Our next product is a tracked bomb disposal robot with an arm, a gripper and cameras, for police squads that share machines through a regional pool. Every crew drives it hard into kerbs and steps, and then hoses it down. It has to fetch or open things so that nobody walks up to them. It's a premium product, but squads do compare prices. Plan on 150 a year.

It must pass a 650 mm door opening, climb ordinary stairs up to 35 degrees and turn round on a 1 m square landing. I want at least 1.5 m/s on the flat. It should lift 5 kg with the arm stretched straight ahead, at least 900 mm beyond the machine's foremost point, and hold a 60 mm pipe securely. The operator needs to see the jaws at work, and also to look into a van's window from 1.7 m up. Two people lift it out of a vehicle, so the target is 35 kg with batteries. If someone hits the stop, it must stay put on the stairs and keep hold of its load. IP65, please. It works by radio, with a cable as fallback; the squads' cables have M12 D-coded Ethernet plugs.

Use our standard 24 V battery pack: 7.8 Ah, 127 x 112 x 62 mm, 1.4 kg. Crews must be able to change packs without tools. Reckon with 150 W on average and 2 hours of work. We're a precision machine shop: we can pay for a handful of simple moulds, but not for casting dies, and our tumbler won't take anything as long as a robot's hull.

The designer's answer:

**What decides the size**

Stairs at 35 degrees have about 190 mm rise and 270 mm going, so their edges lie 330 mm apart. The 5 kg load at full stretch sets the arm's torque and the robot's balance. The 1 m landing limits the length.

**1. Short tracks with flippers**

Tracks need about 700 mm on the stairs to rest on two edges at all times. Fixed tracks with a 755 mm flat run, 178 mm high and 406 mm across, would sweep a 1,018 mm circle, too much for the landing. I choose a 508 mm wheelbase and two 252 mm flippers on the front axle. Laid in line they give the same 755 mm; folded back they leave a turning circle of about 850 mm, with the arm held upright. They also lift the nose onto kerbs and prop the robot when it reaches out.

Main and flipper wheels have 40 teeth each, so both tracks run at one speed.

**2. Two traction motors in a narrow hull**

The hull is 230 mm wide inside and each gearmotor is 154 mm long, so they can't lie end to end. They lie across the hull, one 58 mm behind the other. The left one reaches its axle through an intermediate gear, which leaves the ratio alone.

- Speed: 390 rpm x 26/46 = 220 rpm; at 508 mm a turn that is 1.87 m/s.
- Pull: 10.6 N m a side on an 80.9 mm radius gives 262 N. At 35 degrees the robot needs 221 N empty and 249 N with 5 kg, before rolling losses. Short peaks of 22 N m a side help over the edges, but rolling losses last the whole flight, so the motors' heating there has to be worked out.

**3. Flippers that give way at a kerb**

One 18 mm shaft passes through both hollow drive axles and turns both flippers. Its motor gives 45 N m x 47/16, or 118 N m after losses. That is 468 N at the tips, more than the robot's weight of 385 N.

A blow would otherwise go into the gear teeth, so the large gear sits in a slip clutch: 9.7 kN x 2 faces x 0.38 x 23 mm = 170 N m. The outer axle bearing then carries 170 / 0.252 x 111.5 / 25 = 3.0 kN, against 5 kN static. An angle sensor on the shaft itself keeps its reading when the clutch slips.

**4. One link for gripper and camera**

A two-link arm of 575 and 540 mm would put a camera at its end only about 1.4 m up. A separate camera mast would need its own drives. I add a third link, pivoted at the wrist, with the gripper at its short end and the camera head 545 mm away at the other. Upright, the lens stands at 89 + 116 + 575 + 540 + 545 + 105 = 1,970 mm. The gripper then lies beside the forearm and must be rolled on edge to clear it. When the gripper points ahead, the head looks over it from behind.

The tubes lie side by side, 55 mm between centres, with 47 mm collars, so the links fold to within about 10 degrees of each other.

**5. Joints sized at full stretch**

- Shoulder: the load takes 5 x 9.81 x 1.35 = 66 N m, and the arm's 8.9 kg at about 0.8 m another 70. That is 136 of 140 N m.
- Elbow: 38 N m from the load and about 23 from the outer links, 61 of 64 N m.
- Wrist: the load takes 12 N m. It uses the elbow's inner parts anyway, which makes 300 equal sets a year.

Each joint has a frameless motor and a 160:1 strain wave reducer. Its hollow centre takes the wires, so no loop hangs outside to snag. The tubes are 40 x 2 mm in 6061; 136 N m gives 63 MPa in them.

The turret turns endlessly on a crossed roller bearing. A worm and a 50-tooth bronze wheel give 30 N m, enough to swing the stretched, loaded arm on a slope of about 12 degrees.

**6. A grip that stays shut**

One worm drives both fingers through 24-tooth wheels. Its lead angle is only 5 degrees, so worm and motor drag resist opening without power. The pair's 10 N m gives 83 N at each jaw, 60 mm from the pivots; 5 kg then needs a friction of 0.3 on the rubber pads. Behind each flat tip is a 30 degree ramp. A 60 mm pipe comes to rest against the worm's case with the fingers about 25.5 degrees open, so the ramps still lean inward by about 4.5 degrees.

**7. Batteries inside the track loops**

One pack holds 187 Wh, or 1.25 hours at 150 W; two give 2.5 hours. They fill the space inside the track loops, each behind a cover with four captive thumb screws. A flipper folded back overlaps the cover, so it is turned away first, or taken off by its detent pin.

**8. Stop line, wires and water**

The stop button feeds the relay coils, the braked drives' enable inputs and every brake. Opening it cuts motor power and closes the brakes of tracks, flippers, turret and three arm joints. The track brakes hold 2 x 10 x 46/26 / 0.0809 = 437 N.

Slip rings carry power, data and video through turret and head pan, and the grip motor's power and encoder leads through the wrist roll. The arm is kept under 3 A, so at full load its joints move in turn or more slowly. Four cameras cover driving, turret, jaws and the distant view.

The hull has a gasketed deck, lip seals on the axles, O-rings on the flipper shaft and a membrane vent. Liquid gasket closes the metal joints. The tether socket is in the rear wall.

**How the pieces are made**

- Side plates: 8 mm 6061, milled, with pockets down to 2 mm floors. They are too long for the tumbler, so the mill breaks their edges.
- Floor pan: one folded 2 mm 5052 sheet from tail to nose, with no seam across the bottom. Its blank is brushed by hand.
- Joint housings: milled from billet, as casting dies are ruled out.
- Wheels: glass-filled nylon halves, moulded with 3 mm walls and 1 degree of draft. Two halves back to back leave the track's guide groove, so the mould needs no slides.
- Tracks: natural rubber pressed round endless aramid cords. Wheels and tracks need four moulds in all.
- Spur gears in the hull: turned and hobbed steel; the flipper pair is case-hardened for the clutch torque. The hollow drive axles are turned from 7075.
- Bought: motors, reducers, bearings, seals, slip rings, head servos, cameras, computer and radio.

**Order of assembly and service**

1. Build each side plate with its axle, gears and motor; fit the flipper gearbox.
2. Join the sides with bulkhead, deck frame and floor pan; fit boards and wiring.
3. Build the turret on its own deck. Lay its wires in the open channel before the shoulder covers them, then lower it onto the hull.
4. Slide each main track on between the wheel halves, then close the wheels. The flipper tracks don't stretch, so they go on while the tip axle is loose.
5. Add the arm link by link, then gripper and head; close the caps.

Track tension is set from outside by a jack screw and a clamp screw. Flippers come off by hand.

**Check against the brief**

- 650 mm door: met, 547 mm over the flipper hubs.
- 1 m landing: met, about 850 mm with flippers folded and arm upright.
- 35 degree stairs: to be tested. Lasting pull leaves little for rolling losses; grip and balance are unproven.
- 1.5 m/s: met by calculation, 1.87 m/s.
- Hard kerbs: shown only for blows that turn a flipper. Those along it or into a wheel bypass the clutch; their load on arms, wheels and bearings must be calculated, then tried at full speed.
- 900 mm reach: met, about 1,060 mm beyond the flipper tips, or 910 mm once the arm is shortened.
- 5 kg at that reach: to be tested. Shoulder and elbow have 3 to 5 percent in hand. The flippers must be down in front, at an estimated 100 of 118 N m, with little margin against tipping. The computer refuses this reach until they are. The arm's tubes must lose 150 mm in all, leaving 910 mm of reach and the lens at 1,820 mm; balance and folding have to be worked out afresh. So do the parked pose and a limit at the ground: lowered alone from that pose, the shoulder drives the fingertips into the ground after about 80 degrees, with the long arm or the short.
- 60 mm pipe: geometry met; hold on wet or greasy pipe to be tested.
- Opening things: to be tested on doors and bags; the wrist roll gives 4.7 N m.
- View of the jaws: missed in part, the rest to be tested. The camera over the wrist looks across the roll gears' cover. From 68 mm above the hand's axis the cover would hide whatever lies lower than about 5 mm above that axis at the fingertips. The pod therefore holds the lens at 94 mm, where it sees down to about 13 mm below the axis midway between the tips, and it still passes beside the forearm when the wrist folds. With the jaws rolled on edge the upper finger hides the lower from any height, so a second camera must look in from beside the wrist; its mount and its input on the hand's driver board have to be worked out.
- View from 1.7 m: met, with the head's lens at up to 1.97 m, or 1.82 m once the arm is shortened.
- 35 kg: missed. My estimate is 39 kg, 20 of it in hull, tracks and drives. A lighter hull would tip sooner, so I ask you: may crews take out both packs and pull off both flippers before lifting? Without the packs it weighs 39 - 2.8 = 36.2 kg, still 1.2 kg over, plus the battery boxes and the roll brake. The flippers with their wheels, about 3 kg by their volumes, should bring the lift under 35 kg; the first machine must be weighed.
- 2 hours: met at 150 W; real consumption to be tested.
- Packs without tools: met, once the flippers are clear.
- Stop: missed at the wrist roll; the braked axes hold by calculation: tracks 437 N against 249, shoulder 1.2 x 160 = 192 N m against 136, elbow and wrist 96 against 61 at most, turret 2 x 50 = 100 against 78 on a 35 degree slope, flippers 170 against 100. Wrist roll and head have no brakes, so an off-centre load may turn; this and the grip are to be tested. The roll motor needs a brake, for which the wrist must find room.
- IP65: missed at the packs, otherwise to be tested. The packs sit outside the sealed hull and need their own protection: a closed, vented box with a gasketed cover round each, at some cost in weight. Where the gasket lands, and how a gloved hand then lifts the pack out, have to be worked out.
- M12 cable: met, by a 4-pole D-coded socket.
- Radio: fitted; range and picture through walls to be tested.
- Tooling: met, four moulds and no casting dies.
- Price: not costed. Milled housings and strain wave sets make this a premium machine, so it needs a costing at 150 a year before release.

Two limits stay open. The full load stretched out sideways would tip the hull, so the computer must limit reach there; the safe reach at each turret angle is still to be calculated and tried. Ground clearance is only about 35 mm, so rubble between the tracks can strand it: is that enough for your squads, or must the floor be raised?

The model below still has the long arm, the open battery bays, the lone jaw camera and the unbraked roll, and nothing in it stops the arm at the ground. All five must be put right before release, and the weight and the ground clearance need your answers by then.

design.py (build123d, millimetres) builds the pieces and their assembly, and ends with product, the parts list, where each made piece names the folder of its shop programs. Its other words: bodies: what moves as one, the first standing still; joins: how the copies of a body hold; joints: a tree, each at 0 in the pose drawn; couples: gears, screws, belts and cables; order: each copy with the way it comes from, and how far; show: about six seconds of the product at work; yearly: how many are made in a year; spec: the ratings, loads, sizes and flows of such a product; drives: what moves each axis; tools: tool points with their payload; harnesses: wires and cables with their ends, holds and runs, cut to length; tolerances: datums, sizes and fits that matter, by piece. Part 1 of 5:

FILE: design.py
"""Tracked bomb disposal robot with front flippers, a three-link arm, a gripper and a pan-tilt camera head."""

from contextlib import contextmanager
from functools import partial
from math import acos, asin, atan2, cos, degrees, hypot, pi, radians, sin, sqrt, tan
from types import SimpleNamespace as Sizes

from build123d import *


NOSE_UP = 6.5
UPPER_ARM_ANGLE, FOREARM_ANGLE, MAST_ANGLE, HEAD_ANGLE = 129, 16.5, 135, -19.5
FINGER_OPEN = 12

# ---------------------------------------------------------------- running gear
# The hull's origin is the middle of the rear axle; "out" is a distance from its middle plane.
WHEELBASE, FLIPPER_LENGTH = 508, 252
TOOTH_PITCH, WHEEL_TEETH, TIP_TEETH = 12.7, 40, 15  # both wheels on a drive axle have the same teeth, so their tracks run at one speed
WHEEL_R, TIP_R = (n * TOOTH_PITCH / (2 * pi) for n in (WHEEL_TEETH, TIP_TEETH))
BELT_IN, BELT_OUT, TOOTH_H, CLEAT_H = 1.85, 2.15, 3, 6
GUIDE_RIB, GUIDE_LUG, CORD_T, CORD_EDGE = 5, 8, 1, 2  # width of the guide, height of its lugs; ply of cords and the rubber beside it
TRACK_W, TRACK_OUT, FLIPPER_W, FLIPPER_OUT = 76, 165, 44, 229
AXLE_HEIGHT = WHEEL_R + BELT_OUT + CLEAT_H
FLIPPER_ANGLE = -degrees(asin((WHEEL_R + WHEELBASE * sin(radians(NOSE_UP)) - TIP_R) / FLIPPER_LENGTH))
FLIPPER_TAPER = asin((WHEEL_R - TIP_R) / FLIPPER_LENGTH)
SPOKES, WHEEL_WALL, WHEEL_WEB, WHEEL_CUP_R, WHEEL_DRAFT = 12, 3, 3, 27.8, 1
HUB_PILOT, HUB_FLANGE, HUB_FLANGE_T, HUB_LENGTH, WHEEL_PCD = 37, 54, 8, 18, 46
HUB_OUTS = [out - WHEEL_WEB - HUB_FLANGE_T for out in (TRACK_OUT, FLIPPER_OUT)]
AXLE_D, AXLE_FROM, AXLE_TO, AXLE_COLLAR, AXLE_BEARINGS, AXLE_SEAL, SLEEVE = 30, 97, 239, 33, (113, 138), (35, 45, 5), 7
CARRIER_PILOT, CARRIER_PCD, CARRIER_FLANGE, CARRIER_FACE = 53, 64, 76, 128
IDLER_FROM, IDLER_TO, IDLER_END, IDLER_BARREL, IDLER_TRAVEL, IDLER_SEAL, TENSION_T = 146, 180, 183.5, 32, 10, 36, 10
SHAFT_D, SHAFT_TIP, SHAFT_CONE, BUSH_D, BUSH_L, BUSH_SEAT = 18, 17.1, 2.5, 20, 7, 8.6  # flipper shaft
SHAFT_FLATS, SHAFT_FLATS_FROM, SHAFT_RUN_OUT = 16, 244.5, 6  # its hexagon ends, and the radius in which their flats run out
SPLINE_MODULE, MOTOR_SPLINE = 0.5, 22  # involute spline: module, teeth
ARM_OUT, ARM_T, ARM_PILOT, ARM_PCD, ARM_FLANGE, ARM_FLANGE_T, ARM_DOWEL = 252, 10, 25, 40, 52, 7, 6
SHAFT_END, RELEASE_PIN_D, RELEASE_PIN_OUT = 273.5, 5, 267.5
ROLLER_FROM, ROLLER_TO = 210, 248
SKID_SCREWS = [(120, 34), (120, -34), (206, 19), (206, -19)]
ARM_POCKETS = [(81, 113, 17), (213, 234, 11)]  # in the flipper arm's inner face: from, to, distance from the track's pitch line
GUIDE_RELIEFS = [(100, 117, 26), (123, 140, 26), (190, 216, 12)]  # in the guide's cross bars, between the screws: from, to, half the height

# ---------------------------------------------------------------- hull
WALL_IN, WALL_OUT, SHEET, THIN = 115, 123, 2, 1.5
WALL, POCKET_FLOOR, EDGE_BREAK = WALL_OUT - WALL_IN, 2, 0.3
TAIL, NOSE, FLOOR, TOP, CHIN, PAN_R = -45, 578, -50, 50, 19, 4
BULKHEAD_X, BULKHEAD_T, TURRET_DECK_T = 330, 8, 6
ARCH_FROM, ARCH_TO, ARCH_TOP = 6, 100, 2  # the bulkhead's two openings
RAIL, RAIL_Z, GASKET, GASKET_FITTED = 10, 13, 1, 0.8
DECK_Z = RAIL_Z + RAIL / 2
RAIL_SCREWS, CROSS_SCREWS, BULKHEAD_SCREWS = (31, 174, 300), (-40, 40), (-30, 30)
BATTERY, BATTERY_X, BATTERY_SOCKET_Z = (127, 112, 62), 174, -15
PACK_SOCKET = Sizes(thread=12, depth=14, flange=22, nose=14, peg=2, peg_at=9, rib=3)
CRADLE_L, CRADLE_H, BAY_DEPTH, BRACKET_X = 152, 115.6, 64.7, 386
BAY_POCKET = [(-61, -44), (-13, -44), (-13, 0), (13, 0), (13, -35), (61, -35), (61, 44), (-61, 44)]  # in the side plate behind the cradle, round the socket
RIB_XS, RIB_T, RIB_FOOT, RIB_WINDOW = (-69, 69), 10, 14, 47
COVER_SCREWS = [(x, z) for x in RIB_XS for z in (-32, 32)]
SLIDE_FROM, SLIDE_TO, SLIDE_W, SLIDE_H = 92, 416, 16, 17.2
SLIDE_SCREWS = (*[BATTERY_X + x for x in RIB_XS], BRACKET_X)
HANDLE_D, HANDLE_HALF, HANDLE_REACH, HANDLE_R, HANDLE_GRIP = 10, 66, 58, 16, 20  # 48 of room for a gloved hand
ANTENNA_X, ANTENNA_Y, WHIP_Y, WHIP_Z, WHIP_LEAN = 432, 109, 96, -16, 7
# Openings of the rear wall: y, z, diameter
REAR_PORTS = {"power": (-12, -26, 16), "tether": (32, -28, 12), "vent": (62, -28, 12)}
DRIVE_CAMERA_Z, STOP_AT, STOP_HOLE = 22, (0, -72), 16  # the stop button stands on the deck

# ---------------------------------------------------------------- drives in the hull
# The traction motors lie one behind the other; the left one reaches its axle through an intermediate gear.
TRACTION = Sizes(module=1.5, gear=46, pinion=26, between=38, width=10, out=101, angle=201, stagger=58, d=56, length=154, pilot=28, pcd=42, screw=4,
                 pillars=[(0, 36), (-28, -22), (28, -22)], window=9, gear_windows=(47.5, 12, 15), between_windows=(36, 9, 0))
FLIPPER = Sizes(module=1.5, gear=47, pinion=16, width=24, out=63.8, angle=-25, d=52, length=142, pilot=32, pcd=40, screw=5, pillars=[(14, 30), (-2, 58), (-77, 60), (-14, -23.5)],
                plate=10, gap=1.2, hub=28, hub_ends=(-6.5, 32.5), journal=18, journal_ends=(-14.5, 32), key=36)
# The flipper gear's web is squeezed between two linings: 9.7 kN x 2 faces x friction 0.38 x 23 mm, so it slips at 170 N m.
CLUTCH = Sizes(web=(10.5, 17.5), recess=58.5, d=57, lining=2, seat=35, flats=32, plate=4, spring=3.5, nut=7, wear=1)
MOTOR_PLATE_T, MOTOR_GAP, MOTOR_SHAFT = 6, 2, 12
SPIGOT_D, SPIGOT_L, STUB_SPIGOT_D, STUB_SPIGOT_L = 8, 1.5, 14, 2.5
ANGLE_SENSOR = Sizes(bore=16, flat=7.4, collar=5, hub=22, rotor=(28, 3, 5), d=38, height=8, ears=[(-23.5, 0), (23.5, 0)])

# ---------------------------------------------------------------- boards and boxes on the floor: centre, size, hole pattern
PCB, POST_H = 1.6, 8
POWER = Sizes(at=(225, 30), size=(140, 130), holes=[(x, y) for x in (-65, 0, 65) for y in (-60, 60)])
DRIVER = Sizes(at=(334, 53), size=(60, 90), holes=[(x, y) for x in (-25, 25) for y in (-40, 40)], pegs=[(21.8, -1.2), (21.8, 14.8)])
COMPUTER = Sizes(at=(72, -58), size=(100, 70, 24), holes=[(x, y) for x in (-44, 44) for y in (-39, 39)])
RADIO = Sizes(at=(72, 56), size=(70, 60, 20), holes=[(x, y) for x in (-29, 29) for y in (-34, 34)])
FLIPPER_DRIVER = Sizes(at=(244, -72), size=(110, 60), holes=[(x, y) for x in (-50, 50) for y in (-25, 25)])
ROUND_BOARD_R, ROUND_BOARD_FLAT, ROUND_BOARD_BORE, BOARD_SPACER, GROMMET_BORE = 29.5, 23, 11, 4, 2.5
ROUND_BOARD_HOLES = [(x, y) for x in (-12, 12) for y in (-22, 22)]

# ---------------------------------------------------------------- turret, heights above the front axle
PLATE_Z, PLATE_TOP, SHOULDER_Z = 60, 68, 116
TURRET_BEARING, TURRET_BEARING_Z = (50, 80, 13), 44
TURRET_BODY, TURRET_FLANGE, TURRET_FACE, TURRET_PCD, RETAINER_PCD, TURRET_HUB_PCD = 96, 118, 59.5, 106, 87, 38
TURRET_WORM = Sizes(module=1.5, teeth=50, d=18, length=30, land=24.5, neck=13.5, width=10, z=30)
WORM_POST, WORM_END, WORM_SHIM, WORM_SET_Z, BRACKET_Z, BRACKET_SIDES = 40, 48, 0.2, -37.5, 13, (-19.5, 17.5)
WORM_PLATE_PCD, TURRET_MOTOR_PCD, TURRET_MOTOR_PILOT, TURRET_SENSOR_Z = 39, 25, 16, 21
WORM_BRACKET_SCREWS = [(-36.5, -61.5), (36.5, -61.5), (-17, -62.2), (17, -62.2)]
STRAP_SCREWS = [(-10, -62), (10, -62)]
FOOT_HALF, FOOT_T, FOOT_SCREWS = 60, 9, [(x, y) for x in (-53.5, 53.5) for y in (-24, 18)]  # the shoulder's foot, screwed down from above
FOOT_DUCT, CAMERA_DUCT, CHANNEL_W, TURRET_PILOT = (-34.5, -26), (-34.5, -76), 7.5, 24
CHANNEL_COVER, CHANNEL_COVER_Y = (14, 26, 4.5), -45
CAMERA_BOX = Sizes(x=(-48, 65), y=(-100, -52), top=125, r=4, wall=3, lens_z=102, eave=5, visor=(12, 50), screws=[(-12, -76), (24, -76)])
SLIP_RING = Sizes(d=12, length=22, rotor=7, seat=10, tip=28, ears=[(-15.5, 0), (15.5, 0)])
ROLL_RING = Sizes(length=13, tip=19, stand=12, ears=[(-17.5, 0), (17.5, 0)])  # the wrist's shorter one, on spacers

# ---------------------------------------------------------------- arm; a joint's z runs from the gap between its halves toward its motor
UPPER_ARM, FOREARM, MAST = 575, 540, 545
ELBOW_OFFSET, WRIST_OFFSET = 14, -10  # of the tube from the joint's axis
TUBE_D, TUBE_WALL, COLLAR_D, SOCKET, LUG_HALF = 40, 2, 47, 30, 24.5
RIVET_HOLE, RIVET_AT, RIVET_SEAT = 4.1, 17, 23  # from the socket's floor and from the tube's axis
DRIVE_TUBE_Z, OUTPUT_TUBE_Z, OUTPUT_NEAR, OUTPUT_FAR = 30, -25, -0.5, -49.5
DRIVE_CAP, OUTPUT_CAP, WRIST_CAP, CAP_WALL = 15, 6, 11, 2
CAP_SCREWS, SHIELD_SCREWS, SHOULDER_DUCT = (55, 135, 225, 305), (95, 180, 265), 225
SHOULDER_BORES = Sizes(d=6.5, depth=36, pcd=82, angles=(25, 41, 69, 109, 122, 150, 165, 195, 210, 238, 252, 278, 292, 319, 335))  # lighten the wall round the stator
BOSS_STEP, HEAD_ROOM = 0.6, 0.8  # an output housing's clearance from the bearing's fixed ring, and from the retainer's screws
SPLINE_Z, ROLLER_Z, ROLLER_W, WEB_Z, WEB_T, HUB_SCREW_LENGTH, DOWEL_LENGTH = 2, -33, 10, -40, 4.5, 12, 24
CABLE_TUBE_D, CABLE_TUBE_WALL, CABLE_TUBE_SEAT, ROTOR_BORE, WAVE_PCD, WAVE_PILOT, BRAKE_PCD, BRAKE_H = 8, 0.5, 8.03, 9, 15.5, 11, 33, 12
SMALL = Sizes(name="Elbow", size=20, r=39, lug=58, top=58, spline=70, spline_w=7.5, pcd=62, screw=3, long=50, cup=50.8, cup_l=21.3, boss=32, boss_t=4.3, bore=16,
              boss_pcd=24, boss_screw=4, flex_screw=12, roller=(30, 55), stator=60, stack=13, ends=4.5, gap=43, rotor=33, brake=42, dowel=3, dowel_pcd=24)
LARGE = Sizes(name="Shoulder", size=25, r=47, lug=66, top=66, spline=85, spline_w=10, pcd=75, screw=4, long=55, cup=63.5, cup_l=21.8, boss=40, boss_t=5.3, bore=20,
              boss_pcd=30, boss_screw=5, flex_screw=14, roller=(40, 65), stator=70, stack=18, ends=5, gap=51, rotor=40, brake=48, dowel=4, dowel_pcd=32)
for joint in (SMALL, LARGE):
    joint.seat = SPLINE_Z + joint.spline_w
    joint.floor = joint.seat + 9.5
    joint.stack_z = joint.floor + 1 + joint.ends
    joint.cup_z = SPLINE_Z - joint.cup_l
    joint.rim = joint.r - 5.3
    joint.web = ROLLER_Z - SHEET - joint.screw - HEAD_ROOM

# ---------------------------------------------------------------- hand, distances from the wrist's pitch axis
WRIST_FACE, WRIST_FRONT, WRIST_END, WRIST_FLANGE, WRIST_TOP, WRIST_BELOW = 56, 110, 133, 6, 41, 24.5
WRIST_SCREWS = [(x, y) for x in (-20, 20) for y in (-20, 36)]
# The grip motor lies inside the roll spindle, and the roll motor beside it. index: radius and angle of the roll's switch
ROLL = Sizes(module=0.8, gear=50, pinion=19, z=116.5, width=6, d=22, length=72, motor_z=107, pcd=17, set_z=113.7, journal=6,
             bearings=(58, 123.5), cup=29.6, floor=66, nose=34, seal=131.1, end=151, dowels=[(-20, 21), (20, 21)], index=(18.5, 160), magnet=17.3)
ROLL_OFFSET = ROLL.module * (ROLL.gear + ROLL.pinion) / 2
GRIP = Sizes(d=26, length=82, pilot=12, pcd=20, motor_z=154)
PALM_FROM, PALM_TO, PALM_X, PALM_Y, CHEEK_T = 134.5, 157, 25.5, 21.5, 5
PALM_SCREWS, CHEEK_SCREWS = [(x, y) for x in (-13, 13) for y in (-17, 17)], [(x, z) for x in (-21, 21) for z in (139.5, 152)]
SPINDLE_SCREWS, PALM_SCREW_SEAT = (139, 147), 3.3
GRIP_WORM = Sizes(module=1.25, teeth=24, d=14, length=20, land=15.5, neck=10.4, width=10, z=177.5)
PIVOT_X = (GRIP_WORM.module * GRIP_WORM.teeth + GRIP_WORM.d) / 2
PIVOT_D, THRUST_Z, THRUST_BEARING, GRIP_SET_Z = 8, 190.5, (8, 16, 5), 164.7
GRIP_SHIM_Z = PALM_TO + THRUST_BEARING[2]
GEAR_CASE_HALF, GEAR_CASE_FOOT, KNUCKLE_SEAL = 11.5, 6, (25, 35, 4)
FINGER_LENGTH, FINGER_GAP, FINGER_T, JAW_T, PAD_T, GRIP_AT = 75, 30, 4, 9, 2, 60
JAW_TIP, JAW_RAMP, JAW_HOOK = 12, 24, 30  # a flat tip, and a ramp behind it that hooks round work in by so many degrees
FINGER_HUB_SCREWS = [(0, -9.2), (0, 9.2)]
POD_SCREWS, POD_DUCT = [(x, z) for x in (-28, 28) for z in (-17, 17)], 46
POD_CAMERA = Sizes(d=14, length=22, ahead=22, above=94, tilt=10)  # it looks down over the wrist and the roll cover at the jaws

# ---------------------------------------------------------------- head
EYE_R, EYE_HALF, EYE_LENGTH, EYE_CAP, MAST_SLEEVE, SLEEVE_WALL = 21, 20, 72, 10, 62, 5
EYE_SCREWS, EYE_CAP_SCREWS = [(y, z) for y in (-9.5, 9.5) for z in (-9.5, 9.5)], [(64, 0), (24, 13), (24, -13)]
EYE_ROOM, EYE_WALL = (28, 58, -13, 13), 3  # the hollow behind the tilt servo
SERVO = Sizes(d=36, length=32, flange=24, proud=3.5, lip=3, pcd=31.5, flange_pcd=17)
PAN_OFFSET, NECK_FROM, NECK_TO, NECK_WINDOW = 45, -15, 45, 23
NECK_SCREWS = [(x, y) for x in (-15.5, 15.5) for y in (-15.5, 15.5)]
HEAD_FRONT, HEAD_BACK, HEAD_H, HEAD_HALF, HEAD_WALL, HEAD_FACE = 38, -76, 88, 40, 2.5, 4
HEAD_OUTLINE = [(HEAD_FRONT, 0, 4), (HEAD_FRONT, HEAD_H, 4), (-62, HEAD_H, 6), (HEAD_BACK, 78, 6), (HEAD_BACK, 13, 4), (-35, 0, 10)]
HEAD_SCREWS = [(34, 4), (34, 84), (-66, 80), (-71.5, 16.5)]
LENS_Z, LENS_D, LAMP_Z, LAMP_WINDOW, LAMP_BOARD, LAMP_SCREWS = 59, 44, 18, (52, 14), (74, 22), (-32, 32)
ZOOM_SCREWS, HEAD_ROOF = [(x, y) for x in (-35, 5) for y in (-15, 15)], (-60, -22, 34)

# ---------------------------------------------------------------- standard sizes
PITCH = {2: 0.4, 2.5: 0.45, 3: 0.5, 4: 0.7, 5: 0.8, 6: 1, 12: 1, 16: 1, 28: 1.5, 6.35: 0.7}
CLEARANCE = {2: 2.4, 2.5: 2.9, 3: 3.4, 4: 4.5, 5: 5.5, 6: 6.6}
# Screw heads: diameter, height, key
HEADS = {"Cap": {2: (3.8, 2, 1.5), 2.5: (4.5, 2.5, 2), 3: (5.5, 3, 2.5), 4: (7, 4, 3), 5: (8.5, 5, 4), 6: (10, 6, 5)},
         "Button": {2.5: (4.7, 1.4, 1.5), 3: (5.7, 1.65, 2), 4: (7.6, 2.2, 2.5), 5: (9.5, 2.75, 3), 6: (10.5, 3.3, 4)},
         "Countersunk": {2.5: (5.6, 1.55, 1.5), 3: (6.72, 1.86, 2), 4: (8.96, 2.48, 2.5), 5: (11.2, 3.1, 3)}}
NORMS = {"Cap": "ISO4762", "Button": "ISO7380", "Countersunk": "ISO10642", "Set": "ISO4026"}
BEARINGS = {6707: (35, 44, 5), 6801: (12, 21, 5), 6803: (17, 26, 5), 6804: (20, 32, 7), 6906: (30, 47, 9), 7000: (10, 26, 8)}
CIRCLIPS = {8: (0.8, 7.6), 12: (1, 11.5), 17: (1, 16.2), 30: (1.5, 28.6)}  # DIN 471: thickness, groove
KEYWAYS = {4: (2.5, 1.8), 5: (3, 2.3)}  # DIN 6885: depth in the shaft, in the hub
SLIP, BOND = 0.04, 0.06  # play of a pilot, of a bonded seat
PRESS, EASE = 0.02, 0.025  # interference of one ring of a ball bearing, play of the other
WORM_PLAY = 0.15  # backlash of a worm in its wheel
NIP = 0.15  # a crossed roller bearing's split ring stands so far proud of its seat, for the retainer to clamp

ALU, ALU_HARD, ALU_SHEET = "aluminium 6061-T6", "aluminium 7075-T6", "aluminium 5052-H32"
STAINLESS, STAINLESS_SHEET, GEAR_STEEL, BRONZE, ACETAL = "stainless steel 303", "stainless steel 304", "alloy steel 42CrMo4", "phosphor bronze", "acetal (POM)"
CASE_STEEL = "case-hardening steel 16MnCr5"
BLACK, BRIGHT, PLASTIC, RUBBER = "#1b1c20 anodised aluminium", "stainless steel", "black plastic", "#2c2b2a rubber"
CUT = Mode.SUBTRACT
X, Y, Z = Vector(1, 0, 0), Vector(0, 1, 0), Vector(0, 0, 1)


# ================================================================ sketches and features
def polar(r, angle):
    return r * cos(radians(angle)), r * sin(radians(angle))


def ring(pcd, count, phase=0):
    return [polar(pcd / 2, phase + k * 360 / count) for k in range(count)]


def frame(origin, z, x=None):
    return Location(Plane(origin=origin, z_dir=z, x_dir=x if x is not None else Y if abs(Vector(z).X) > 0.9 else X))


def spots(points, z, way=Z):
    """The mouths of holes in a face at height z that looks along way."""
    return [frame((x, y, z), way) for x, y in points]


def disc(r, x=0, y=0):
    return Face(Wire.make_circle(r, Plane((x, y, 0))))


def arcs(triples):
    """A face bounded by three-point arcs, with straight lines across the gaps between them; one point alone is a corner."""
    edges = []
    for this, following in zip(triples, [*triples[1:], triples[0]]):
        if len(this) == 3:
            edges.append(Edge.make_three_point_arc(*this))
        if (Vector(this[-1]) - Vector(following[0])).length > 1e-6:
            edges.append(Edge.make_line(this[-1], following[0]))
    return Face(Wire(edges))


def rounded(corners):
    """A polygon of corners (x, y, radius)."""
    points, triples = [Vector(c[:2]) for c in corners], []
    for k, (p, (_, _, r)) in enumerate(zip(points, corners)):
        a, b = (points[k - 1] - p).normalized(), (points[(k + 1) % len(points)] - p).normalized()
        half = acos(a.dot(b)) / 2
        triples.append([p + a * (r / tan(half)), p + (a + b).normalized() * (r / sin(half) - r), p + b * (r / tan(half))] if r else [p])
    return arcs(triples)


def oblong(x0, x1, y0, y1, r=0):
    return rounded([(x0, y0, r), (x1, y0, r), (x1, y1, r), (x0, y1, r)])


def centred(length, width, r=0):
    return oblong(-length / 2, length / 2, -width / 2, width / 2, r)


def wrap(circles):
    """The outline of a band laid anticlockwise round circles (x, y, radius)."""
    leaves = [degrees(atan2(b[1] - a[1], b[0] - a[0]) - acos((a[2] - b[2]) / hypot(b[0] - a[0], b[1] - a[1]))) for a, b in zip(circles, [*circles[1:], circles[0]])]
    sweeps = [(leaves[k] - leaves[k - 1]) % 360 for k in range(len(circles))]
    return arcs([[Vector(x, y) + Vector(polar(r, leaves[k - 1] + f * sweeps[k])) for f in (0, 0.5, 1)] for k, (x, y, r) in enumerate(circles)])


def slot(a, b, width):
    return wrap([(*a, width / 2), (*b, width / 2)])


def hexagon(flats):
    return rounded([(*p, 0) for p in ring(flats / cos(pi / 6), 6, 30)])


def prism(faces, z0, z1, mode=Mode.ADD, plane=Plane.XY):
    faces = faces if isinstance(faces, list) else faces.faces()
    extrude([plane.offset(min(z0, z1)) * face for face in faces], amount=abs(z1 - z0), dir=plane.z_dir, mode=mode)


def section(points):
    """Half a section through the z axis, from corners (diameter, z) or (diameter, z, chamfer)."""
    flat, outline = [Vector(p[0] / 2, 0, p[1]) for p in points], []
    for k, p in enumerate(flat):
        outline += [p + (q - p).normalized() * points[k][2] for q in (flat[k - 1], flat[(k + 1) % len(flat)])] if len(points[k]) == 3 else [p]
    return Face(Wire.make_polygon(outline))


def turned(*points, mode=Mode.ADD):
    revolve(section(points), Axis.Z, mode=mode)


def sleeve(bore, d, z0, z1):
    turned((bore, z0), (d, z0), (d, z1), (bore, z1))


def sink(places, *points):
    with Locations(*places):
        add(Solid.revolve(section([(0, 0), *points]), 360, Axis.Z), mode=CUT)


def holes(places, d, depth):
    sink(places, (d, 0), (d, -depth), (0, -depth))


def clear(places, m, depth):
    holes(places, CLEARANCE[m], depth)


def tapped(places, m, depth):
    """A blind thread, with the tap drill's hole below it."""
    core, deep = m - PITCH[m], depth + 2 * PITCH[m]
    sink(places, (m, 0), (m, -depth), (core, -depth), (core, -deep), (0, -deep - 0.3 * core))


def countersunk(places, m, depth):
    head, d = HEADS["Countersunk"][m][0], CLEARANCE[m]
    sink(places, (head, 0), (d, (d - head) / 2), (d, -depth), (0, -depth))


def seat(places, d, depth, lead=0.4):
    """A bore with a lead-in chamfer."""
    sink(places, (d + 2 * lead, 0), (d, -lead), (d, -depth), (0, -depth))


def groove(d, z, way=1):
    """The corners of a DIN 471 groove whose ring lies from z onward, in rising z."""
    low, high = sorted((z, z + way * (CIRCLIPS[d][0] + 0.1)))
    return (d, low), (CIRCLIPS[d][1], low), (CIRCLIPS[d][1], high), (d, high)


def keyseat(d, width, length, z, way=1):
    prism(slot((0, z - (length - width) / 2), (0, z + (length - width) / 2), width), way * (d / 2 - KEYWAYS[width][0]), way * d, CUT, Plane.YZ)


def keyway(d, width, z0, z1, keys=1):
    """For one key, or for two that face each other."""
    reach = d / 2 + KEYWAYS[width][1]
    prism(oblong((1 - keys) * reach, reach, -width / 2, width / 2), z0, z1, CUT)


def toothed(module, teeth, backlash=0.1):
    """An involute gear of 20 degrees with a tooth on the x axis."""
    pitch = module * teeth / 2
    base, root, tip = pitch * cos(radians(20)), pitch - 1.25 * module, pitch + module
    involute = lambda r: sqrt((r / base) ** 2 - 1) - acos(base / r)
    half = lambda r: degrees((pi * module / 2 - backlash) / (2 * pitch) + involute(pitch) - involute(max(r, base)))
    start, triples = max(base, root), []
    flank = [start, 0.55 * start + 0.45 * tip, tip]
    for k in range(teeth):
        a, step = k * 360 / teeth, 360 / teeth
        triples += [[polar(r, a - half(r)) for r in flank], [polar(tip, a + f * half(tip)) for f in (-1, 0, 1)], [polar(r, a + half(r)) for r in flank[::-1]],
                    [polar(root, a + turn) for turn in (half(root), step / 2, step - half(root))]]
    return arcs(triples)


def spline_corners(teeth):
    """The broached counterpart of a splined shaft."""
    tooth, pitch = lambda r: degrees((pi * SPLINE_MODULE / 4 + 0.02 - (r - pitch) * tan(radians(20))) / r), SPLINE_MODULE * teeth / 2
    low, high = pitch - 0.5 * SPLINE_MODULE, pitch + 1.1 * SPLINE_MODULE
    return [polar(r, k * 360 / teeth + s * tooth(r)) for k in range(teeth) for r, s in ((low, -1), (high, -1), (high, 1), (low, 1))]


def spline_bore(teeth):
    return rounded([(*p, 0) for p in spline_corners(teeth)])


def throat(worm, z):
    """The radius of a worm wheel's tips at z from their middle plane."""
    return worm.module * (worm.teeth / 2 + 1 + 2 * (z / worm.width) ** 2)


def throated(worm, z):
    """A worm wheel's section at z from its middle plane. The worm's thread is a rack there, and the flanks are those that roll on it."""
    m, r, pitch, lean = worm.module, worm.d / 2, worm.module * worm.teeth / 2, tan(radians(20))
    deepest, tip, step = r - sqrt((r + m) ** 2 - z ** 2), throat(worm, z), 360 / worm.teeth

    def rolled(height, s):
        """Radius and angle of the point that meets the thread so far over the pitch circle."""
        out = hypot(r - height, z)
        along = s * (pi * m / 4 - WORM_PLAY / 2 + (out - r) * lean) + m / 2 * asin(z / out)
        touch = height * out / (s * lean * (r - height) - m / 2 * z / out)
        return hypot(pitch + height, touch), degrees(atan2(touch, pitch + height) + (along - touch) / pitch)

    def flank(s):
        top = 0
        for _ in range(60):
            top += (tip - rolled(top, s)[0]) / 4
        return [rolled(deepest + share * (top - deepest), s) for share in (0, 0.6, 1)]

    back, front, root = flank(-1), flank(1)[::-1], pitch + deepest - m / 4
    land = lambda radius, a, b: [(radius, a), (radius, (a + b) / 2), (radius, b)]
    tooth = [back, land(tip, back[2][1], front[0][1]), front, land(root, front[2][1], back[0][1] + step)]
    return arcs([[(*polar(radius, angle + k * step), z) for radius, angle in triple] for k in range(worm.teeth) for triple in tooth])


def worm_teeth(worm, z):
    """About height z; they curve round the worm and touch it along a line across their width."""
    add(Pos(0, 0, z) * Solid.make_loft([throated(worm, k * worm.width / 4).outer_wire() for k in range(-2, 3)]))


def worm_blank(worm):
    """The corners of the threaded length, chamfered so that the thread has no thin ends."""
    crest = worm.d + 2 * worm.module
    return (worm.neck, -worm.length / 2), (crest, -worm.land / 2), (crest, worm.land / 2), (worm.neck, worm.length / 2)


def worm_thread(worm):
    """Cuts one right-handed groove, which crosses the x axis at z = 0."""
    lead, root, rim = pi * worm.module, worm.d / 2 - 1.25 * worm.module, worm.d / 2 + worm.module + 0.3
    half = lambda r: lead / 4 + (r - worm.d / 2) * tan(radians(20))
    gap = section([(2 * root, -half(root)), (2 * rim, -half(rim)), (2 * rim, half(rim)), (2 * root, half(root))])
    turn = Solid.sweep(gap, Edge.make_helix(lead, lead, worm.d / 2), is_frenet=True)
    count = int(worm.length / lead / 2 + 0.5) + 1
    for k in range(-count, count):
        add(Pos(0, 0, k * lead) * turn, mode=CUT)


def folded(corners, thickness, radius):
    """The edge view of a sheet whose inside follows these corners, turning left at each."""
    points = [Vector(c) for c in corners]
    normals = [(b - a).normalized().cross(Z) for a, b in zip(points, points[1:])]
    outside = [p + (m + n) * (thickness / (1 + m.dot(n))) for p, m, n in zip(points, [normals[0], *normals], [*normals, normals[-1]])]
    skin = lambda line, r: [(p.X, p.Y, r if 0 < k < len(line) - 1 else 0) for k, p in enumerate(line)]
    return rounded(skin(outside, radius + thickness) + skin(points, radius)[::-1])


def plain_ring(bore, d, z0, z1, points=(), m=None):
    with BuildPart() as piece:
        sleeve(bore, d, z0, z1)
        if points:
            clear(spots(points, z1), m, z1 - z0)
    return piece.part


def spun(*points):
    with BuildPart() as piece:
        turned(*points)
    return piece.part


def flat(outline, thickness, points=(), m=None):
    with BuildPart() as piece:
        prism(outline, 0, thickness)
        if points:
            clear(spots(points, thickness), m, thickness)
    return piece.part


# ================================================================ parts list
PIECES, SHAPES = {}, {}


def made(material, finish=BLACK, **more):
    """Lists the piece that a make_ function builds."""
    def listed(function):
        folder = function.__name__.removeprefix("make_")
        name = folder.replace("_", " ").capitalize()
        PIECES[name], SHAPES[name] = {"folder": folder, "material": material, "finish": finish, **more}, function
        return function
    return listed


def bought(name, sold_as, shape, material=None, finish=None, grams=None, **more):
    entry = {"bought": sold_as, "material": material, "finish": finish, "grams": grams, **more}
    PIECES[name], SHAPES[name] = {k: v for k, v in entry.items() if v is not None}, shape
    return name


def threads(places, m, depth, male=False):
    return [{"male": male, "d": m, "pitch": PITCH[m], "from": p.position, "to": (p * Pos(0, 0, -depth)).position} for p in places]


# ================================================================ hull
def motor_axis(drive, s=1):
    x, z = polar(drive.module * (drive.gear + drive.pinion) / 2, drive.angle)
    return WHEELBASE + x - (TRACTION.stagger if drive is TRACTION and s > 0 else 0), z


def intermediate_axis():
    """Above the line from the left axle to its motor, in mesh with both."""
    x, z = motor_axis(TRACTION)
    span, (first, second) = hypot(x - WHEELBASE, z), (TRACTION.module * (TRACTION.between + teeth) / 2 for teeth in (TRACTION.gear, TRACTION.pinion))
    u, v = polar(first, degrees(atan2(z, x - WHEELBASE) - acos((first ** 2 + span ** 2 - second ** 2) / (2 * first * span))))
    return WHEELBASE + u, v


def pillar_points(drive, s=1):
    x, z = motor_axis(drive, s)
    return [(x + u, z + v) for u, v in drive.pillars]


EDGE_OUT = WALL_IN + WALL / 2
BULKHEAD_MID = BULKHEAD_X + BULKHEAD_T / 2
# Screws of the floor pan in a side plate's edge: x, z and the way that the edge looks
PAN_SCREWS = [*[(x, FLOOR, (0, -1)) for x in (-25, 82, 196, 304, 400, 508)], (TAIL, -32, (-1, 0)), (TAIL, 11, (-1, 0)), (NOSE, -18, (1, 0)), (NOSE, 30, (1, 0))]
TOP_SCREWS = (346, 404, 460, 514, 568)
TURRET_DECK_SCREWS = [*[(x, s * EDGE_OUT) for x in TOP_SCREWS for s in (-1, 1)], *[(BULKHEAD_MID, y) for y in CROSS_SCREWS]]
NOSE_SCREWS = [frame((NOSE, y, TOP + TURRET_DECK_T / 2), X) for y in (-70, 0, 70)]
RAIL_OUT, RAIL_XS = WALL_IN - RAIL / 2, (TAIL + RAIL / 2, BULKHEAD_X - RAIL / 2)
DECK_ALONG, DECK_ACROSS = [48 * k - 25.5 for k in range(8)], (-81, -27, 27, 81)
DECK_SCREWS = [*[(x, s * RAIL_OUT) for x in DECK_ALONG for s in (-1, 1)], *[(x, y) for x in RAIL_XS for y in DECK_ACROSS]]
WALL_SCREWS = [*[(x, RAIL_Z) for x in RAIL_SCREWS], *[(BULKHEAD_MID, z) for z in BULKHEAD_SCREWS]]
RIB_SCREWS = [(x, z) for x in SLIDE_SCREWS for z in (-18, 18)]
TURRET_SCREWS = ring(TURRET_PCD, 8, 22.5)


def floor_posts(unit, s=1):
    return [(unit.at[0] + x, s * unit.at[1] + y) for x, y in unit.holes]


BOARD_POSTS = [*floor_posts(POWER), *floor_posts(DRIVER), *floor_posts(DRIVER, -1), *floor_posts(FLIPPER_DRIVER)]
FLOOR_POSTS = [*BOARD_POSTS, *floor_posts(COMPUTER), *floor_posts(RADIO)]


def spigot_seats(places):
    holes(places, SPIGOT_D, SPIGOT_L + 0.3)


def side_plate(pillars, front_pocket, stubs=()):
    """Seen from outside, the inner face on z = 0."""
    outline = rounded([(TAIL, FLOOR, PAN_R), (NOSE - CHIN, FLOOR, PAN_R), (NOSE, FLOOR + CHIN, PAN_R), (NOSE, TOP, 0), (132, TOP, 10), (122, 92, 6), (88, 92, 10),
                       (66, 66, 10), (-8, 66, 24), (TAIL, 26, 12)])
    with BuildPart() as plate:
        prism(outline, 0, WALL)
        prism(slot((96, 76), (108, 76), 15), 0, WALL, CUT)  # lifting eye
        pockets = [(40, 97, -35, 52), (*front_pocket, -34, 36)]
        ribbed = [(*xs, *zs) for xs in ((251, 292), (343, 378)) for zs in ((-34, -4), (4, 36))]
        prism([oblong(*bounds, 7) for bounds in pockets + ribbed], POCKET_FLOOR, WALL, CUT)
        prism(rounded([(BATTERY_X + x, z, 7) for x, z in BAY_POCKET]), POCKET_FLOOR, WALL, CUT)
        seat(spots([(WHEELBASE, 0)], WALL), CARRIER_PILOT, WALL)
        prism(slot((-IDLER_TRAVEL / 2, 0), (IDLER_TRAVEL / 2, 0), 12.2), 0, WALL, CUT)
        holes(spots([(WHEELBASE + x, z) for x, z in ring(CARRIER_PCD, 6)], WALL), 4, WALL)
        holes(spots(RIB_SCREWS, WALL), 5, WALL)
        countersunk(spots([*pillars, *stubs], WALL), 5, WALL)
        spigot_seats(spots(pillars, 0, -Z))
        for stub in stubs:
            holes(spots([stub], 0, -Z), STUB_SPIGOT_D, STUB_SPIGOT_L + 0.3)
        holes(spots([(BATTERY_X, BATTERY_SOCKET_Z)], WALL), PACK_SOCKET.thread + 0.1, WALL)
        holes(spots([(BATTERY_X, BATTERY_SOCKET_Z + PACK_SOCKET.peg_at)], WALL), PACK_SOCKET.peg + 0.1, 3.5)  # clocks the battery socket
        countersunk(spots(WALL_SCREWS, WALL), 4, WALL)
        tapped([*[frame((x, z, WALL / 2), (*way, 0)) for x, z, way in PAN_SCREWS], *[frame((x, TOP, WALL / 2), Y) for x in TOP_SCREWS]], 4, 9.5)
    return plate.part


@made(ALU)
def make_right_side_plate():
    return side_plate(pillar_points(TRACTION, -1), (394, 448))


@made(ALU)
def make_left_side_plate():
    return mirror(side_plate(pillar_points(TRACTION) + pillar_points(FLIPPER), (408, 431), [intermediate_axis()]), Plane.XZ)


PAN_LINE = [(TAIL, DECK_Z), (TAIL, FLOOR), (NOSE - CHIN, FLOOR), (NOSE, FLOOR + CHIN), (NOSE, TOP + TURRET_DECK_T + 2)]
outside_pan = lambda place: place * Pos(0, 0, SHEET)
rear_wall = lambda y, z: frame((TAIL - SHEET, y, z), -X)
PAN_FIXINGS = [*[outside_pan(frame((x, s * EDGE_OUT, z), (u, 0, v))) for x, z, (u, v) in PAN_SCREWS for s in (-1, 1)],
               *spots([(BULKHEAD_MID, 0)], FLOOR - SHEET, -Z)]
JACK_SCREWS = [rear_wall(s * (WALL_IN - TENSION_T / 2), 0) for s in (-1, 1)]
HANDLE_SCREWS = [frame((TAIL + RAIL, s * HANDLE_HALF, RAIL_Z), X) for s in (-1, 1)]


@made(ALU_SHEET)
def make_floor_pan():
    with BuildPart() as pan:
        prism(folded(PAN_LINE, SHEET, PAN_R), -WALL_OUT, WALL_OUT, plane=Plane.XZ)
        sides, rims = pan.faces().filter_by(Axis.Y), pan.faces().filter_by(Axis.Z).sort_by(Axis.Z)[-2:]
        chamfer({edge for face in (*sides, *rims) for edge in face.edges()}, EDGE_BREAK)
        clear([*PAN_FIXINGS, *[rear_wall(y, RAIL_Z) for y in CROSS_SCREWS]], 4, SHEET)
        clear(HANDLE_SCREWS, 5, RAIL + SHEET)
        clear([outside_pan(p) for p in NOSE_SCREWS], 3, SHEET)
        clear(JACK_SCREWS, 5, SHEET)
        for y, z, d in [*REAR_PORTS.values(), (WHIP_Y, WHIP_Z, 6.3), (-WHIP_Y, WHIP_Z, 6.3)]:
            holes([rear_wall(y, z)], d + 0.2, SHEET)
        holes([frame((NOSE + SHEET, 0, DRIVE_CAMERA_Z), X)], 12.2, SHEET)
        holes(spots(FLOOR_POSTS, FLOOR), 4.2, SHEET)  # clinch standoffs
    return pan.part


@made(ALU)
def make_bulkhead():
    """Across the hull behind the drives, with two arches for the traction drivers and the cables"""
    with BuildPart() as plate:
        prism(oblong(-WALL_IN, WALL_IN, FLOOR, TOP), 0, BULKHEAD_T)
        prism([oblong(*ys, FLOOR - 10, ARCH_TOP, 7) for ys in ((-ARCH_TO, -ARCH_FROM), (ARCH_FROM, ARCH_TO))], 0, BULKHEAD_T, CUT)
        prism(oblong(-100, 100, 21, 37, 7), POCKET_FLOOR, BULKHEAD_T, CUT)
        holes(spots([(y, RAIL_Z) for y in CROSS_SCREWS], BULKHEAD_T), 4, BULKHEAD_T)
        tapped([*[frame((s * WALL_IN, z, BULKHEAD_T / 2), X * s) for z in BULKHEAD_SCREWS for s in (-1, 1)],
                *[frame((y, TOP, BULKHEAD_T / 2), Y) for y in CROSS_SCREWS], frame((0, FLOOR, BULKHEAD_T / 2), -Y)], 4, 9.5)
    return plate.part


def deck_opening():
    return oblong(TAIL + RAIL, BULKHEAD_X - RAIL, RAIL - WALL_IN, WALL_IN - RAIL, 3)


@made(ALU)
def make_deck_frame():
    """One unbroken land for the deck's gasket"""
    with BuildPart() as piece:
        prism(oblong(TAIL, BULKHEAD_X, -WALL_IN, WALL_IN, 0.5) - deck_opening(), DECK_Z - RAIL, DECK_Z)
        holes([*spots(DECK_SCREWS, DECK_Z), *[frame((x, s * WALL_IN, RAIL_Z), Y * s) for x in RAIL_SCREWS for s in (-1, 1)], *[frame((TAIL, y, RAIL_Z), -X) for y in CROSS_SCREWS]], 4, RAIL)
        clear([frame((BULKHEAD_X, y, RAIL_Z), X) for y in CROSS_SCREWS], 4, RAIL)
        clear(HANDLE_SCREWS, 5, RAIL)
    return piece.part


def deck_outline():
    return oblong(TAIL - SHEET, BULKHEAD_X - 0.3, 0.3 - WALL_IN, WALL_IN - 0.3, 1.5)


@made(ALU_SHEET)
def make_deck():
    return flat(deck_outline() - disc(STOP_HOLE / 2 + 0.1, *STOP_AT), SHEET, DECK_SCREWS, 4)


@made("rubber EPDM", RUBBER)
def make_deck_gasket():
    return flat(deck_outline() - deck_opening(), GASKET, DECK_SCREWS, 4)


@made(ALU)
def make_turret_deck():
    """About the turret's axis."""
    top = TOP + TURRET_DECK_T
    with BuildPart() as plate:
        prism(oblong(BULKHEAD_X - WHEELBASE, NOSE - WHEELBASE, -WALL_OUT, WALL_OUT, 2), TOP, top)
        prism([oblong(-164, -84, y, y + 64, 8) for y in (-104, -32, 40)], TOP + POCKET_FLOOR, top, CUT)
        seat(spots([(0, 0)], top), TURRET_BODY, TURRET_DECK_T)
        holes(spots(TURRET_SCREWS, top), 4, TURRET_DECK_T)
        countersunk(spots(WORM_BRACKET_SCREWS, top), 4, TURRET_DECK_T)
        clear(spots([(x - WHEELBASE, y) for x, y in TURRET_DECK_SCREWS], top), 4, TURRET_DECK_T)
        holes(spots([(ANTENNA_X - WHEELBASE, s * ANTENNA_Y) for s in (-1, 1)], top), 6.5, TURRET_DECK_T)  # SMA bulkhead
        tapped([Pos(-WHEELBASE, 0) * p for p in NOSE_SCREWS], 3, 7)
    return plate.part


@made(STAINLESS_SHEET, "dark grey paint")
def make_handle():
    with BuildPart() as handle:
        with BuildLine():
            FilletPolyline((0, -HANDLE_HALF), (HANDLE_REACH, -HANDLE_HALF), (HANDLE_REACH, HANDLE_HALF), (0, HANDLE_HALF), radius=HANDLE_R)
        with BuildSketch(Plane((0, -HANDLE_HALF, 0), z_dir=X)):
            Circle(HANDLE_D / 2)
        sweep()
        tapped([frame((0, s * HANDLE_HALF, 0), -X) for s in (-1, 1)], 5, 10)
    return handle.part


CHANNEL_LINE = [(s * (CRADLE_H / 2 - THIN), z) for s, z in ((-1, BAY_DEPTH + 1), (-1, THIN), (1, THIN), (1, BAY_DEPTH + 1))]


@made(ALU_SHEET)
def make_battery_cradle():
    """A folded U that stands out from a side plate."""
    with BuildPart() as cradle:
        prism(folded(CHANNEL_LINE, THIN, THIN), -CRADLE_L / 2, CRADLE_L / 2, plane=Plane.YZ)
        clear(spots([(x - BATTERY_X, z) for x, z in RIB_SCREWS if x != BRACKET_X], THIN), 5, THIN)
        clear([frame((x, s * CRADLE_H / 2, TRACK_OUT - WALL_OUT), Y * s) for x in RIB_XS for s in (-1, 1)], 4, THIN)
        holes(spots([(0, s * BATTERY_SOCKET_Z) for s in (-1, 1)], THIN), PACK_SOCKET.flange + 2, THIN)
    return cradle.part


def rib(start, end, half, window):
    """Leads the load of both slide rails into a side plate; x runs outward from it"""
    prism(oblong(start, end, -half, half, 2) - window, -RIB_T / 2, RIB_T / 2)
    clear([frame((start, z, 0), -X) for _, z in RIB_SCREWS[:2]], 5, RIB_FOOT - start)
    holes([frame((TRACK_OUT - WALL_OUT, s * half, 0), Y * s) for s in (-1, 1)], 4, half - RIB_WINDOW)


@made(ALU)
def make_cradle_rib():
    end = THIN + BAY_DEPTH
    with BuildPart() as piece:
        rib(THIN, end, CRADLE_H / 2 - THIN, [oblong(RIB_FOOT, end - 9, -RIB_WINDOW, RIB_WINDOW, 6.5), oblong(end - 20, end, -25, 25)])
        holes([frame((end, z, 0), X) for _, z in COVER_SCREWS[:2]], 5, 9)
    return piece.part


@made(ALU)
def make_rail_bracket():
    with BuildPart() as piece:
        rib(0, TRACK_OUT - WALL_OUT + SLIDE_W / 2, CRADLE_H / 2, oblong(RIB_FOOT, CRADLE_H, -RIB_WINDOW, RIB_WINDOW, 12))
    return piece.part


@made(ALU_SHEET)
def make_battery_cover():
    return flat(centred(CRADLE_L, CRADLE_H, 6), THIN, COVER_SCREWS, 5)


@made("foam", RUBBER)
def make_battery_pad():
    return flat(centred(100, 80, 6), 4)  # squeezed by a third under the cover


@made("acrylic", "white plastic")
def make_placard():
    return flat(centred(127, 104, 8), 1)


@made(ACETAL, PLASTIC)
def make_slide_rail():
    """Bears a track between its wheels and leads its guide lugs in a groove; the sole looks along y."""
    with BuildPart() as rail:
        prism(rounded([(SLIDE_FROM, 0, 0), (SLIDE_TO, 0, 0), (SLIDE_TO, SLIDE_H, 8), (SLIDE_FROM, SLIDE_H, 8)]), -SLIDE_W / 2, SLIDE_W / 2)
        prism(oblong(SLIDE_FROM, SLIDE_TO, SLIDE_H + TOOTH_H - GUIDE_LUG, SLIDE_H), -GUIDE_RIB / 2 - 1, GUIDE_RIB / 2 + 1, CUT)
        mouths = [frame((x, SLIDE_H, 0), Y) for x in SLIDE_SCREWS]
        clear(mouths, 4, SLIDE_H)
        holes(mouths, 8.5, SLIDE_H - 8)
    return rail.part


# ================================================================ tracks and wheels
def belt_stations(r0, r1, span, count, ground):
    """Evenly spaced places on the pitch line round two wheels, x outward. The first lies on the wheel and at the angle given by ground."""
    taper = degrees(asin((r0 - r1) / span))
    run, first, second = span * cos(radians(taper)), radians(180 + 2 * taper) * r0, radians(180 - 2 * taper) * r1
    total, (wheel, angle), places = first + second + 2 * run, ground, []
    start = first + run + radians((angle + 90 - taper) % 360) * r1 if wheel else radians((angle - 90 + taper) % 360) * r0
    for k in range(count):
        s = (start + k * total / count) % total
        x, r, begin, arc, s = (0, r0, 90 - taper, first, s) if s < first + run else (span, r1, taper - 90, second, s - first - run)
        places.append(Pos(x, 0) * Rot(0, 0, begin + degrees(min(s, arc) / r)) * Pos(r, max(s - arc, 0)))
    return places


MAIN_BELT = (WHEEL_R, WHEEL_R, WHEELBASE), 120, 40, (0, -90 - NOSE_UP)
FLIPPER_BELT = (WHEEL_R, TIP_R, FLIPPER_LENGTH), 68, 23, (1, -90 - FLIPPER_ANGLE)


def band(wheels, inside, outside):
    """A loop round two wheels, between two offsets from its pitch line."""
    r0, r1, span = wheels
    return wrap([(0, 0, r0 + outside), (span, 0, r1 + outside)]) - wrap([(0, 0, r0 + inside), (span, 0, r1 + inside)])


def cord_ply(wheels, width):
    """The endless cords on a track's pitch line"""
    with BuildPart() as ply:
        prism(band(wheels, -CORD_T / 2, CORD_T / 2), CORD_EDGE - width / 2, width / 2 - CORD_EDGE)
    return ply.part


def track(wheels, teeth, cleats, ground, width, lug_step=1):
    """Vulcanised round its cords, which carry the pull; the guide runs between a wheel's halves."""
    block = lambda x0, w0, x1, w1: rounded([(x0, -w0 / 2, 0), (x1, -w1 / 2, 0), (x1, w1 / 2, 0), (x0, w0 / 2, 0)])
    cords, stations = cord_ply(wheels, width), lambda count: belt_stations(*wheels, count, (0, ground[1]))
    with BuildPart() as belt:
        with BuildSketch():
            add(band(wheels, -BELT_IN, BELT_OUT))
            add([place * block(-BELT_IN - TOOTH_H, 6, 0, 9.2) for place in stations(teeth)])
            add([place * block(0.5, 14, BELT_OUT + CLEAT_H, 9) for place in belt_stations(*wheels, cleats, ground)])
        extrude(amount=width / 2, both=True)
        prism(band(wheels, 0.4 - BELT_IN - TOOTH_H, -1), -GUIDE_RIB / 2, GUIDE_RIB / 2)
        prism([place * block(-BELT_IN - GUIDE_LUG, 7, -BELT_IN - 1, 11) for place in stations(teeth)[::lug_step]], -GUIDE_RIB / 2, GUIDE_RIB / 2)
        add(cords, mode=CUT)
        # Marks of the mould's ribs, which hold the cords on the pitch line
        prism([place * block(-BELT_IN - 0.2, 1.6, 0, 1) for place in stations(2 * teeth)[1::6]], -width / 2, width / 2, CUT)
    return belt.part


@made("rubber NR", RUBBER)
def make_track():
    return track(*MAIN_BELT, TRACK_W)


@made("rubber NR", RUBBER)
def make_flipper_track():
    return track(*FLIPPER_BELT, FLIPPER_W, lug_step=2)  # a lug on every second tooth, for the small roller

def wheel_half(width):
    """A toothed rim on spiral spokes; two halves lie back to back on z = 0 and leave a groove for the track's guide."""
    tip, lean = WHEEL_R - BELT_IN, (width - WHEEL_WEB) * tan(radians(WHEEL_DRAFT))
    root = tip - TOOTH_H - 0.3
    inner, outer = WHEEL_CUP_R + WHEEL_WALL, root - WHEEL_WALL + 0.3
    across = lambda w, r: degrees(w / r)

    def rim(e):
        step, foot, land = 360 / WHEEL_TEETH, across(2 - e, root), across(1.5 - e, tip)
        return arcs([triple for k in range(WHEEL_TEETH) for triple in ([polar(tip - e, k * step + a) for a in (-land, 0, land)],
                                                                        [polar(root - e, k * step + a) for a in (foot, step / 2, step - foot)])])

    spiral = Edge.make_three_point_arc(polar(inner - WHEEL_WALL / 2, 0), polar((inner + outer) / 2, 26), polar(outer + 1.3, 46))
    centre, rise = spiral.arc_center, Vector(0, 0, width - WHEEL_WEB)
    flank = lambda s: [tuple(centre + (spiral @ u - centre) * (1 + s * WHEEL_WALL / 2 / spiral.radius))[:2] for u in (0, 0.5, 1)[::s]]
    strip, tilt = arcs([flank(1), flank(-1)]), (spiral @ 0.5 - centre).normalized() * lean
    blade = Solid.extrude(strip, rise + tilt) & Solid.extrude(strip, rise - tilt)

    def bead(r, s):
        """Fills the sharp corner where a spoke meets a round wall."""
        def corner(e):
            wall, side = r - s * e, spiral.radius - s * (WHEEL_WALL / 2 - e)
            return Vector(*polar(wall, degrees(atan2(centre.Y, centre.X) - acos((centre.length ** 2 + wall ** 2 - side ** 2) / (2 * centre.length * wall)))))

        return Solid.extrude(Pos(corner(0)) * disc(1.3).face(), corner(lean) - corner(0) + rise)

    spoke = [flat(strip, WHEEL_WEB), *[Pos(0, 0, WHEEL_WEB) * part for part in (blade, bead(inner, 1), bead(outer, -1))]]
    with BuildPart() as wheel:
        prism(disc(root - 0.2), 0, WHEEL_WEB)
        add(Solid.make_loft([(Pos(0, 0, z) * rim(e)).outer_wire() for z, e in ((WHEEL_WEB, 0), (width, lean))], ruled=True))
        turned((0, 0), (2 * outer, 0), (2 * outer, WHEEL_WEB), (2 * (outer + lean), width), (0, width), mode=CUT)
        with PolarLocations(0, SPOKES):
            add(spoke)
        turned(*[(2 * inner - WHEEL_WALL + s * (WHEEL_WALL - 2 * e), z) for s in (1, -1) for z, e in ((0, 0), (WHEEL_WEB, 0), (width, lean))[::s]])
        sleeve(HUB_PILOT + 0.3, 2 * WHEEL_CUP_R, 0, WHEEL_WEB)
        floor = 2 * (tip - GUIDE_LUG - 0.5)
        sleeve(floor - 2 * WHEEL_WALL, 2 * outer + 1, 0, WHEEL_WEB + WHEEL_WALL)
        turned((floor, 0), (2 * tip, 0), (2 * tip, WHEEL_WEB), (floor, WHEEL_WEB), mode=CUT)
        clear(spots(ring(WHEEL_PCD, 6, 30), WHEEL_WEB), 4, WHEEL_WEB)
    return wheel.part


@made("PA6-GF30", PLASTIC)
def make_wheel_half():
    return wheel_half(TRACK_W / 2 - 2)


@made("PA6-GF30", PLASTIC)
def make_flipper_wheel_half():
    return wheel_half(FLIPPER_W / 2 - 2)


@made(ALU_SHEET)
def make_wheel_clamp_ring():
    return plain_ring(HUB_PILOT + 0.4, HUB_FLANGE + 0.6, 0, SHEET, ring(WHEEL_PCD, 6, 30), 4)


@made(ALU_HARD)
def make_wheel_hub():
    with BuildPart() as hub:
        turned((AXLE_D + 0.02, 0, 0.4), (HUB_FLANGE, 0, 0.5), (HUB_FLANGE, HUB_FLANGE_T), (HUB_PILOT, HUB_FLANGE_T), (HUB_PILOT, HUB_LENGTH, 0.5), (AXLE_D + 0.02, HUB_LENGTH, 0.4))
        holes(spots(ring(WHEEL_PCD, 6, 30), HUB_FLANGE_T), 4, HUB_FLANGE_T)
        keyway(AXLE_D, 4, 0, HUB_LENGTH, keys=2)
    return hub.part


# A circlip keeps the main wheel on; the flipper's wheel lies between it and the flipper, and comes off with that.
AXLE_CLIP = HUB_OUTS[1] - CIRCLIPS[AXLE_D][0]


@made(ALU)
def make_hub_spacer():
    return plain_ring(AXLE_D + 0.2, AXLE_D + 4, 0, AXLE_CLIP - HUB_OUTS[0] - HUB_LENGTH)


@made(STAINLESS, BRIGHT)
def make_seal_sleeve():
    with BuildPart() as piece:
        turned((AXLE_D + 0.05, 0), (AXLE_SEAL[0], 0, 0.4), (AXLE_SEAL[0], SLEEVE, 0.4), (AXLE_D + 0.05, SLEEVE))
    return piece.part


GEAR_LENGTH = AXLE_BEARINGS[0] - TRACTION.out
AXLE_KEYS = [(10, TRACTION.out + GEAR_LENGTH / 2), *[(14, out + HUB_LENGTH / 2) for out in HUB_OUTS]]


@made(ALU_HARD)
def make_drive_axle():
    """Hollow, for the flipper shaft, whose bush sits in the outer end with an O-ring behind it"""
    left, right, bore = AXLE_BEARINGS[0] + BEARINGS[6906][2], AXLE_BEARINGS[1], SHAFT_D + 0.5
    with BuildPart() as axle:
        turned((bore, AXLE_FROM, 0.8), (AXLE_D, AXLE_FROM, 0.5), *groove(AXLE_D, TRACTION.out, -1), (AXLE_D, left), (AXLE_COLLAR, left), (AXLE_COLLAR, right), (AXLE_D, right),
               *groove(AXLE_D, AXLE_CLIP), (AXLE_D, AXLE_TO, 0.5), (BUSH_D, AXLE_TO, 0.4), (BUSH_D, AXLE_TO - BUSH_SEAT), (bore, AXLE_TO - BUSH_SEAT))
        for length, z in AXLE_KEYS:  # pairs of shallow keys, for the thin wall
            for way in (-1, 1):
                keyseat(AXLE_D, 4, length, z, way)
    return axle.part


CARRIER_LIP = AXLE_BEARINGS[1] + BEARINGS[6906][2] + 0.1
SEAL_OUT = CARRIER_LIP + 1.4


@made(ALU)
def make_bearing_carrier():
    start, end, bore, pilot = AXLE_BEARINGS[0] + 0.3, SEAL_OUT + AXLE_SEAL[2], BEARINGS[6906][1] + EASE, CARRIER_PILOT - SLIP
    with BuildPart() as carrier:
        turned((bore, start, 0.4), (pilot, start, 0.4), (pilot, WALL_OUT), (CARRIER_FLANGE, WALL_OUT), (CARRIER_FLANGE, CARRIER_FACE, 0.4), (CARRIER_PILOT, CARRIER_FACE),
               (CARRIER_PILOT, end, 0.5), (AXLE_SEAL[1], end, 0.5), (AXLE_SEAL[1], SEAL_OUT), (42, SEAL_OUT), (42, CARRIER_LIP), (bore, CARRIER_LIP))
        countersunk(spots(ring(CARRIER_PCD, 6), CARRIER_FACE), 4, CARRIER_FACE - WALL_OUT)
    return carrier.part


@made(ALU_HARD)
def make_idler_axle():
    """A screw through it clamps it from outside; its flange seals the slot in the side plate"""
    journal = BEARINGS[6803][0] - EASE
    with BuildPart() as axle:
        turned((7.5, WALL_IN + 1), (12, WALL_IN + 1, 0.5), (12, WALL_OUT), (46, WALL_OUT), (46, WALL_OUT + 5, 0.5), (19.8, WALL_OUT + 5), (19.8, IDLER_FROM), (journal, IDLER_FROM),
               *[(min(d, journal), z) for d, z in groove(17, IDLER_TO)], (journal, IDLER_END, 0.5), (7.5, IDLER_END))
        prism(disc(IDLER_SEAL / 2 + 2.8) - disc(IDLER_SEAL / 2), WALL_OUT, WALL_OUT + 1.5, CUT)
    return axle.part


@made(ALU)
def make_idler_hub():
    flange, bore = HUB_OUTS[0], BEARINGS[6803][1] - PRESS
    with BuildPart() as hub:
        turned((bore, IDLER_FROM, 0.4), (IDLER_BARREL, IDLER_FROM, 0.5), (IDLER_BARREL, flange), (HUB_FLANGE, flange, 0.5), (HUB_FLANGE, flange + HUB_FLANGE_T), (HUB_PILOT, flange + HUB_FLANGE_T),
               (HUB_PILOT, IDLER_TO, 0.5), (bore, IDLER_TO, 0.4), (bore, IDLER_TO - 5), (23.5, IDLER_TO - 5), (23.5, IDLER_FROM + 5), (bore, IDLER_FROM + 5))
        holes(spots(ring(WHEEL_PCD, 6, 30), flange + HUB_FLANGE_T), 4, HUB_FLANGE_T)
    return hub.part


@made(ALU)
def make_tension_block():
    """The jack screw draws it back with the idler's axle"""
    with BuildPart() as block:
        prism(oblong(-24, 18, -7.5, 7.5, 2), 0, TENSION_T)
        holes(spots([(0, 0)], TENSION_T), 6, TENSION_T)
        tapped([frame((-24, 0, TENSION_T / 2), -X)], 5, 17)
    return block.part
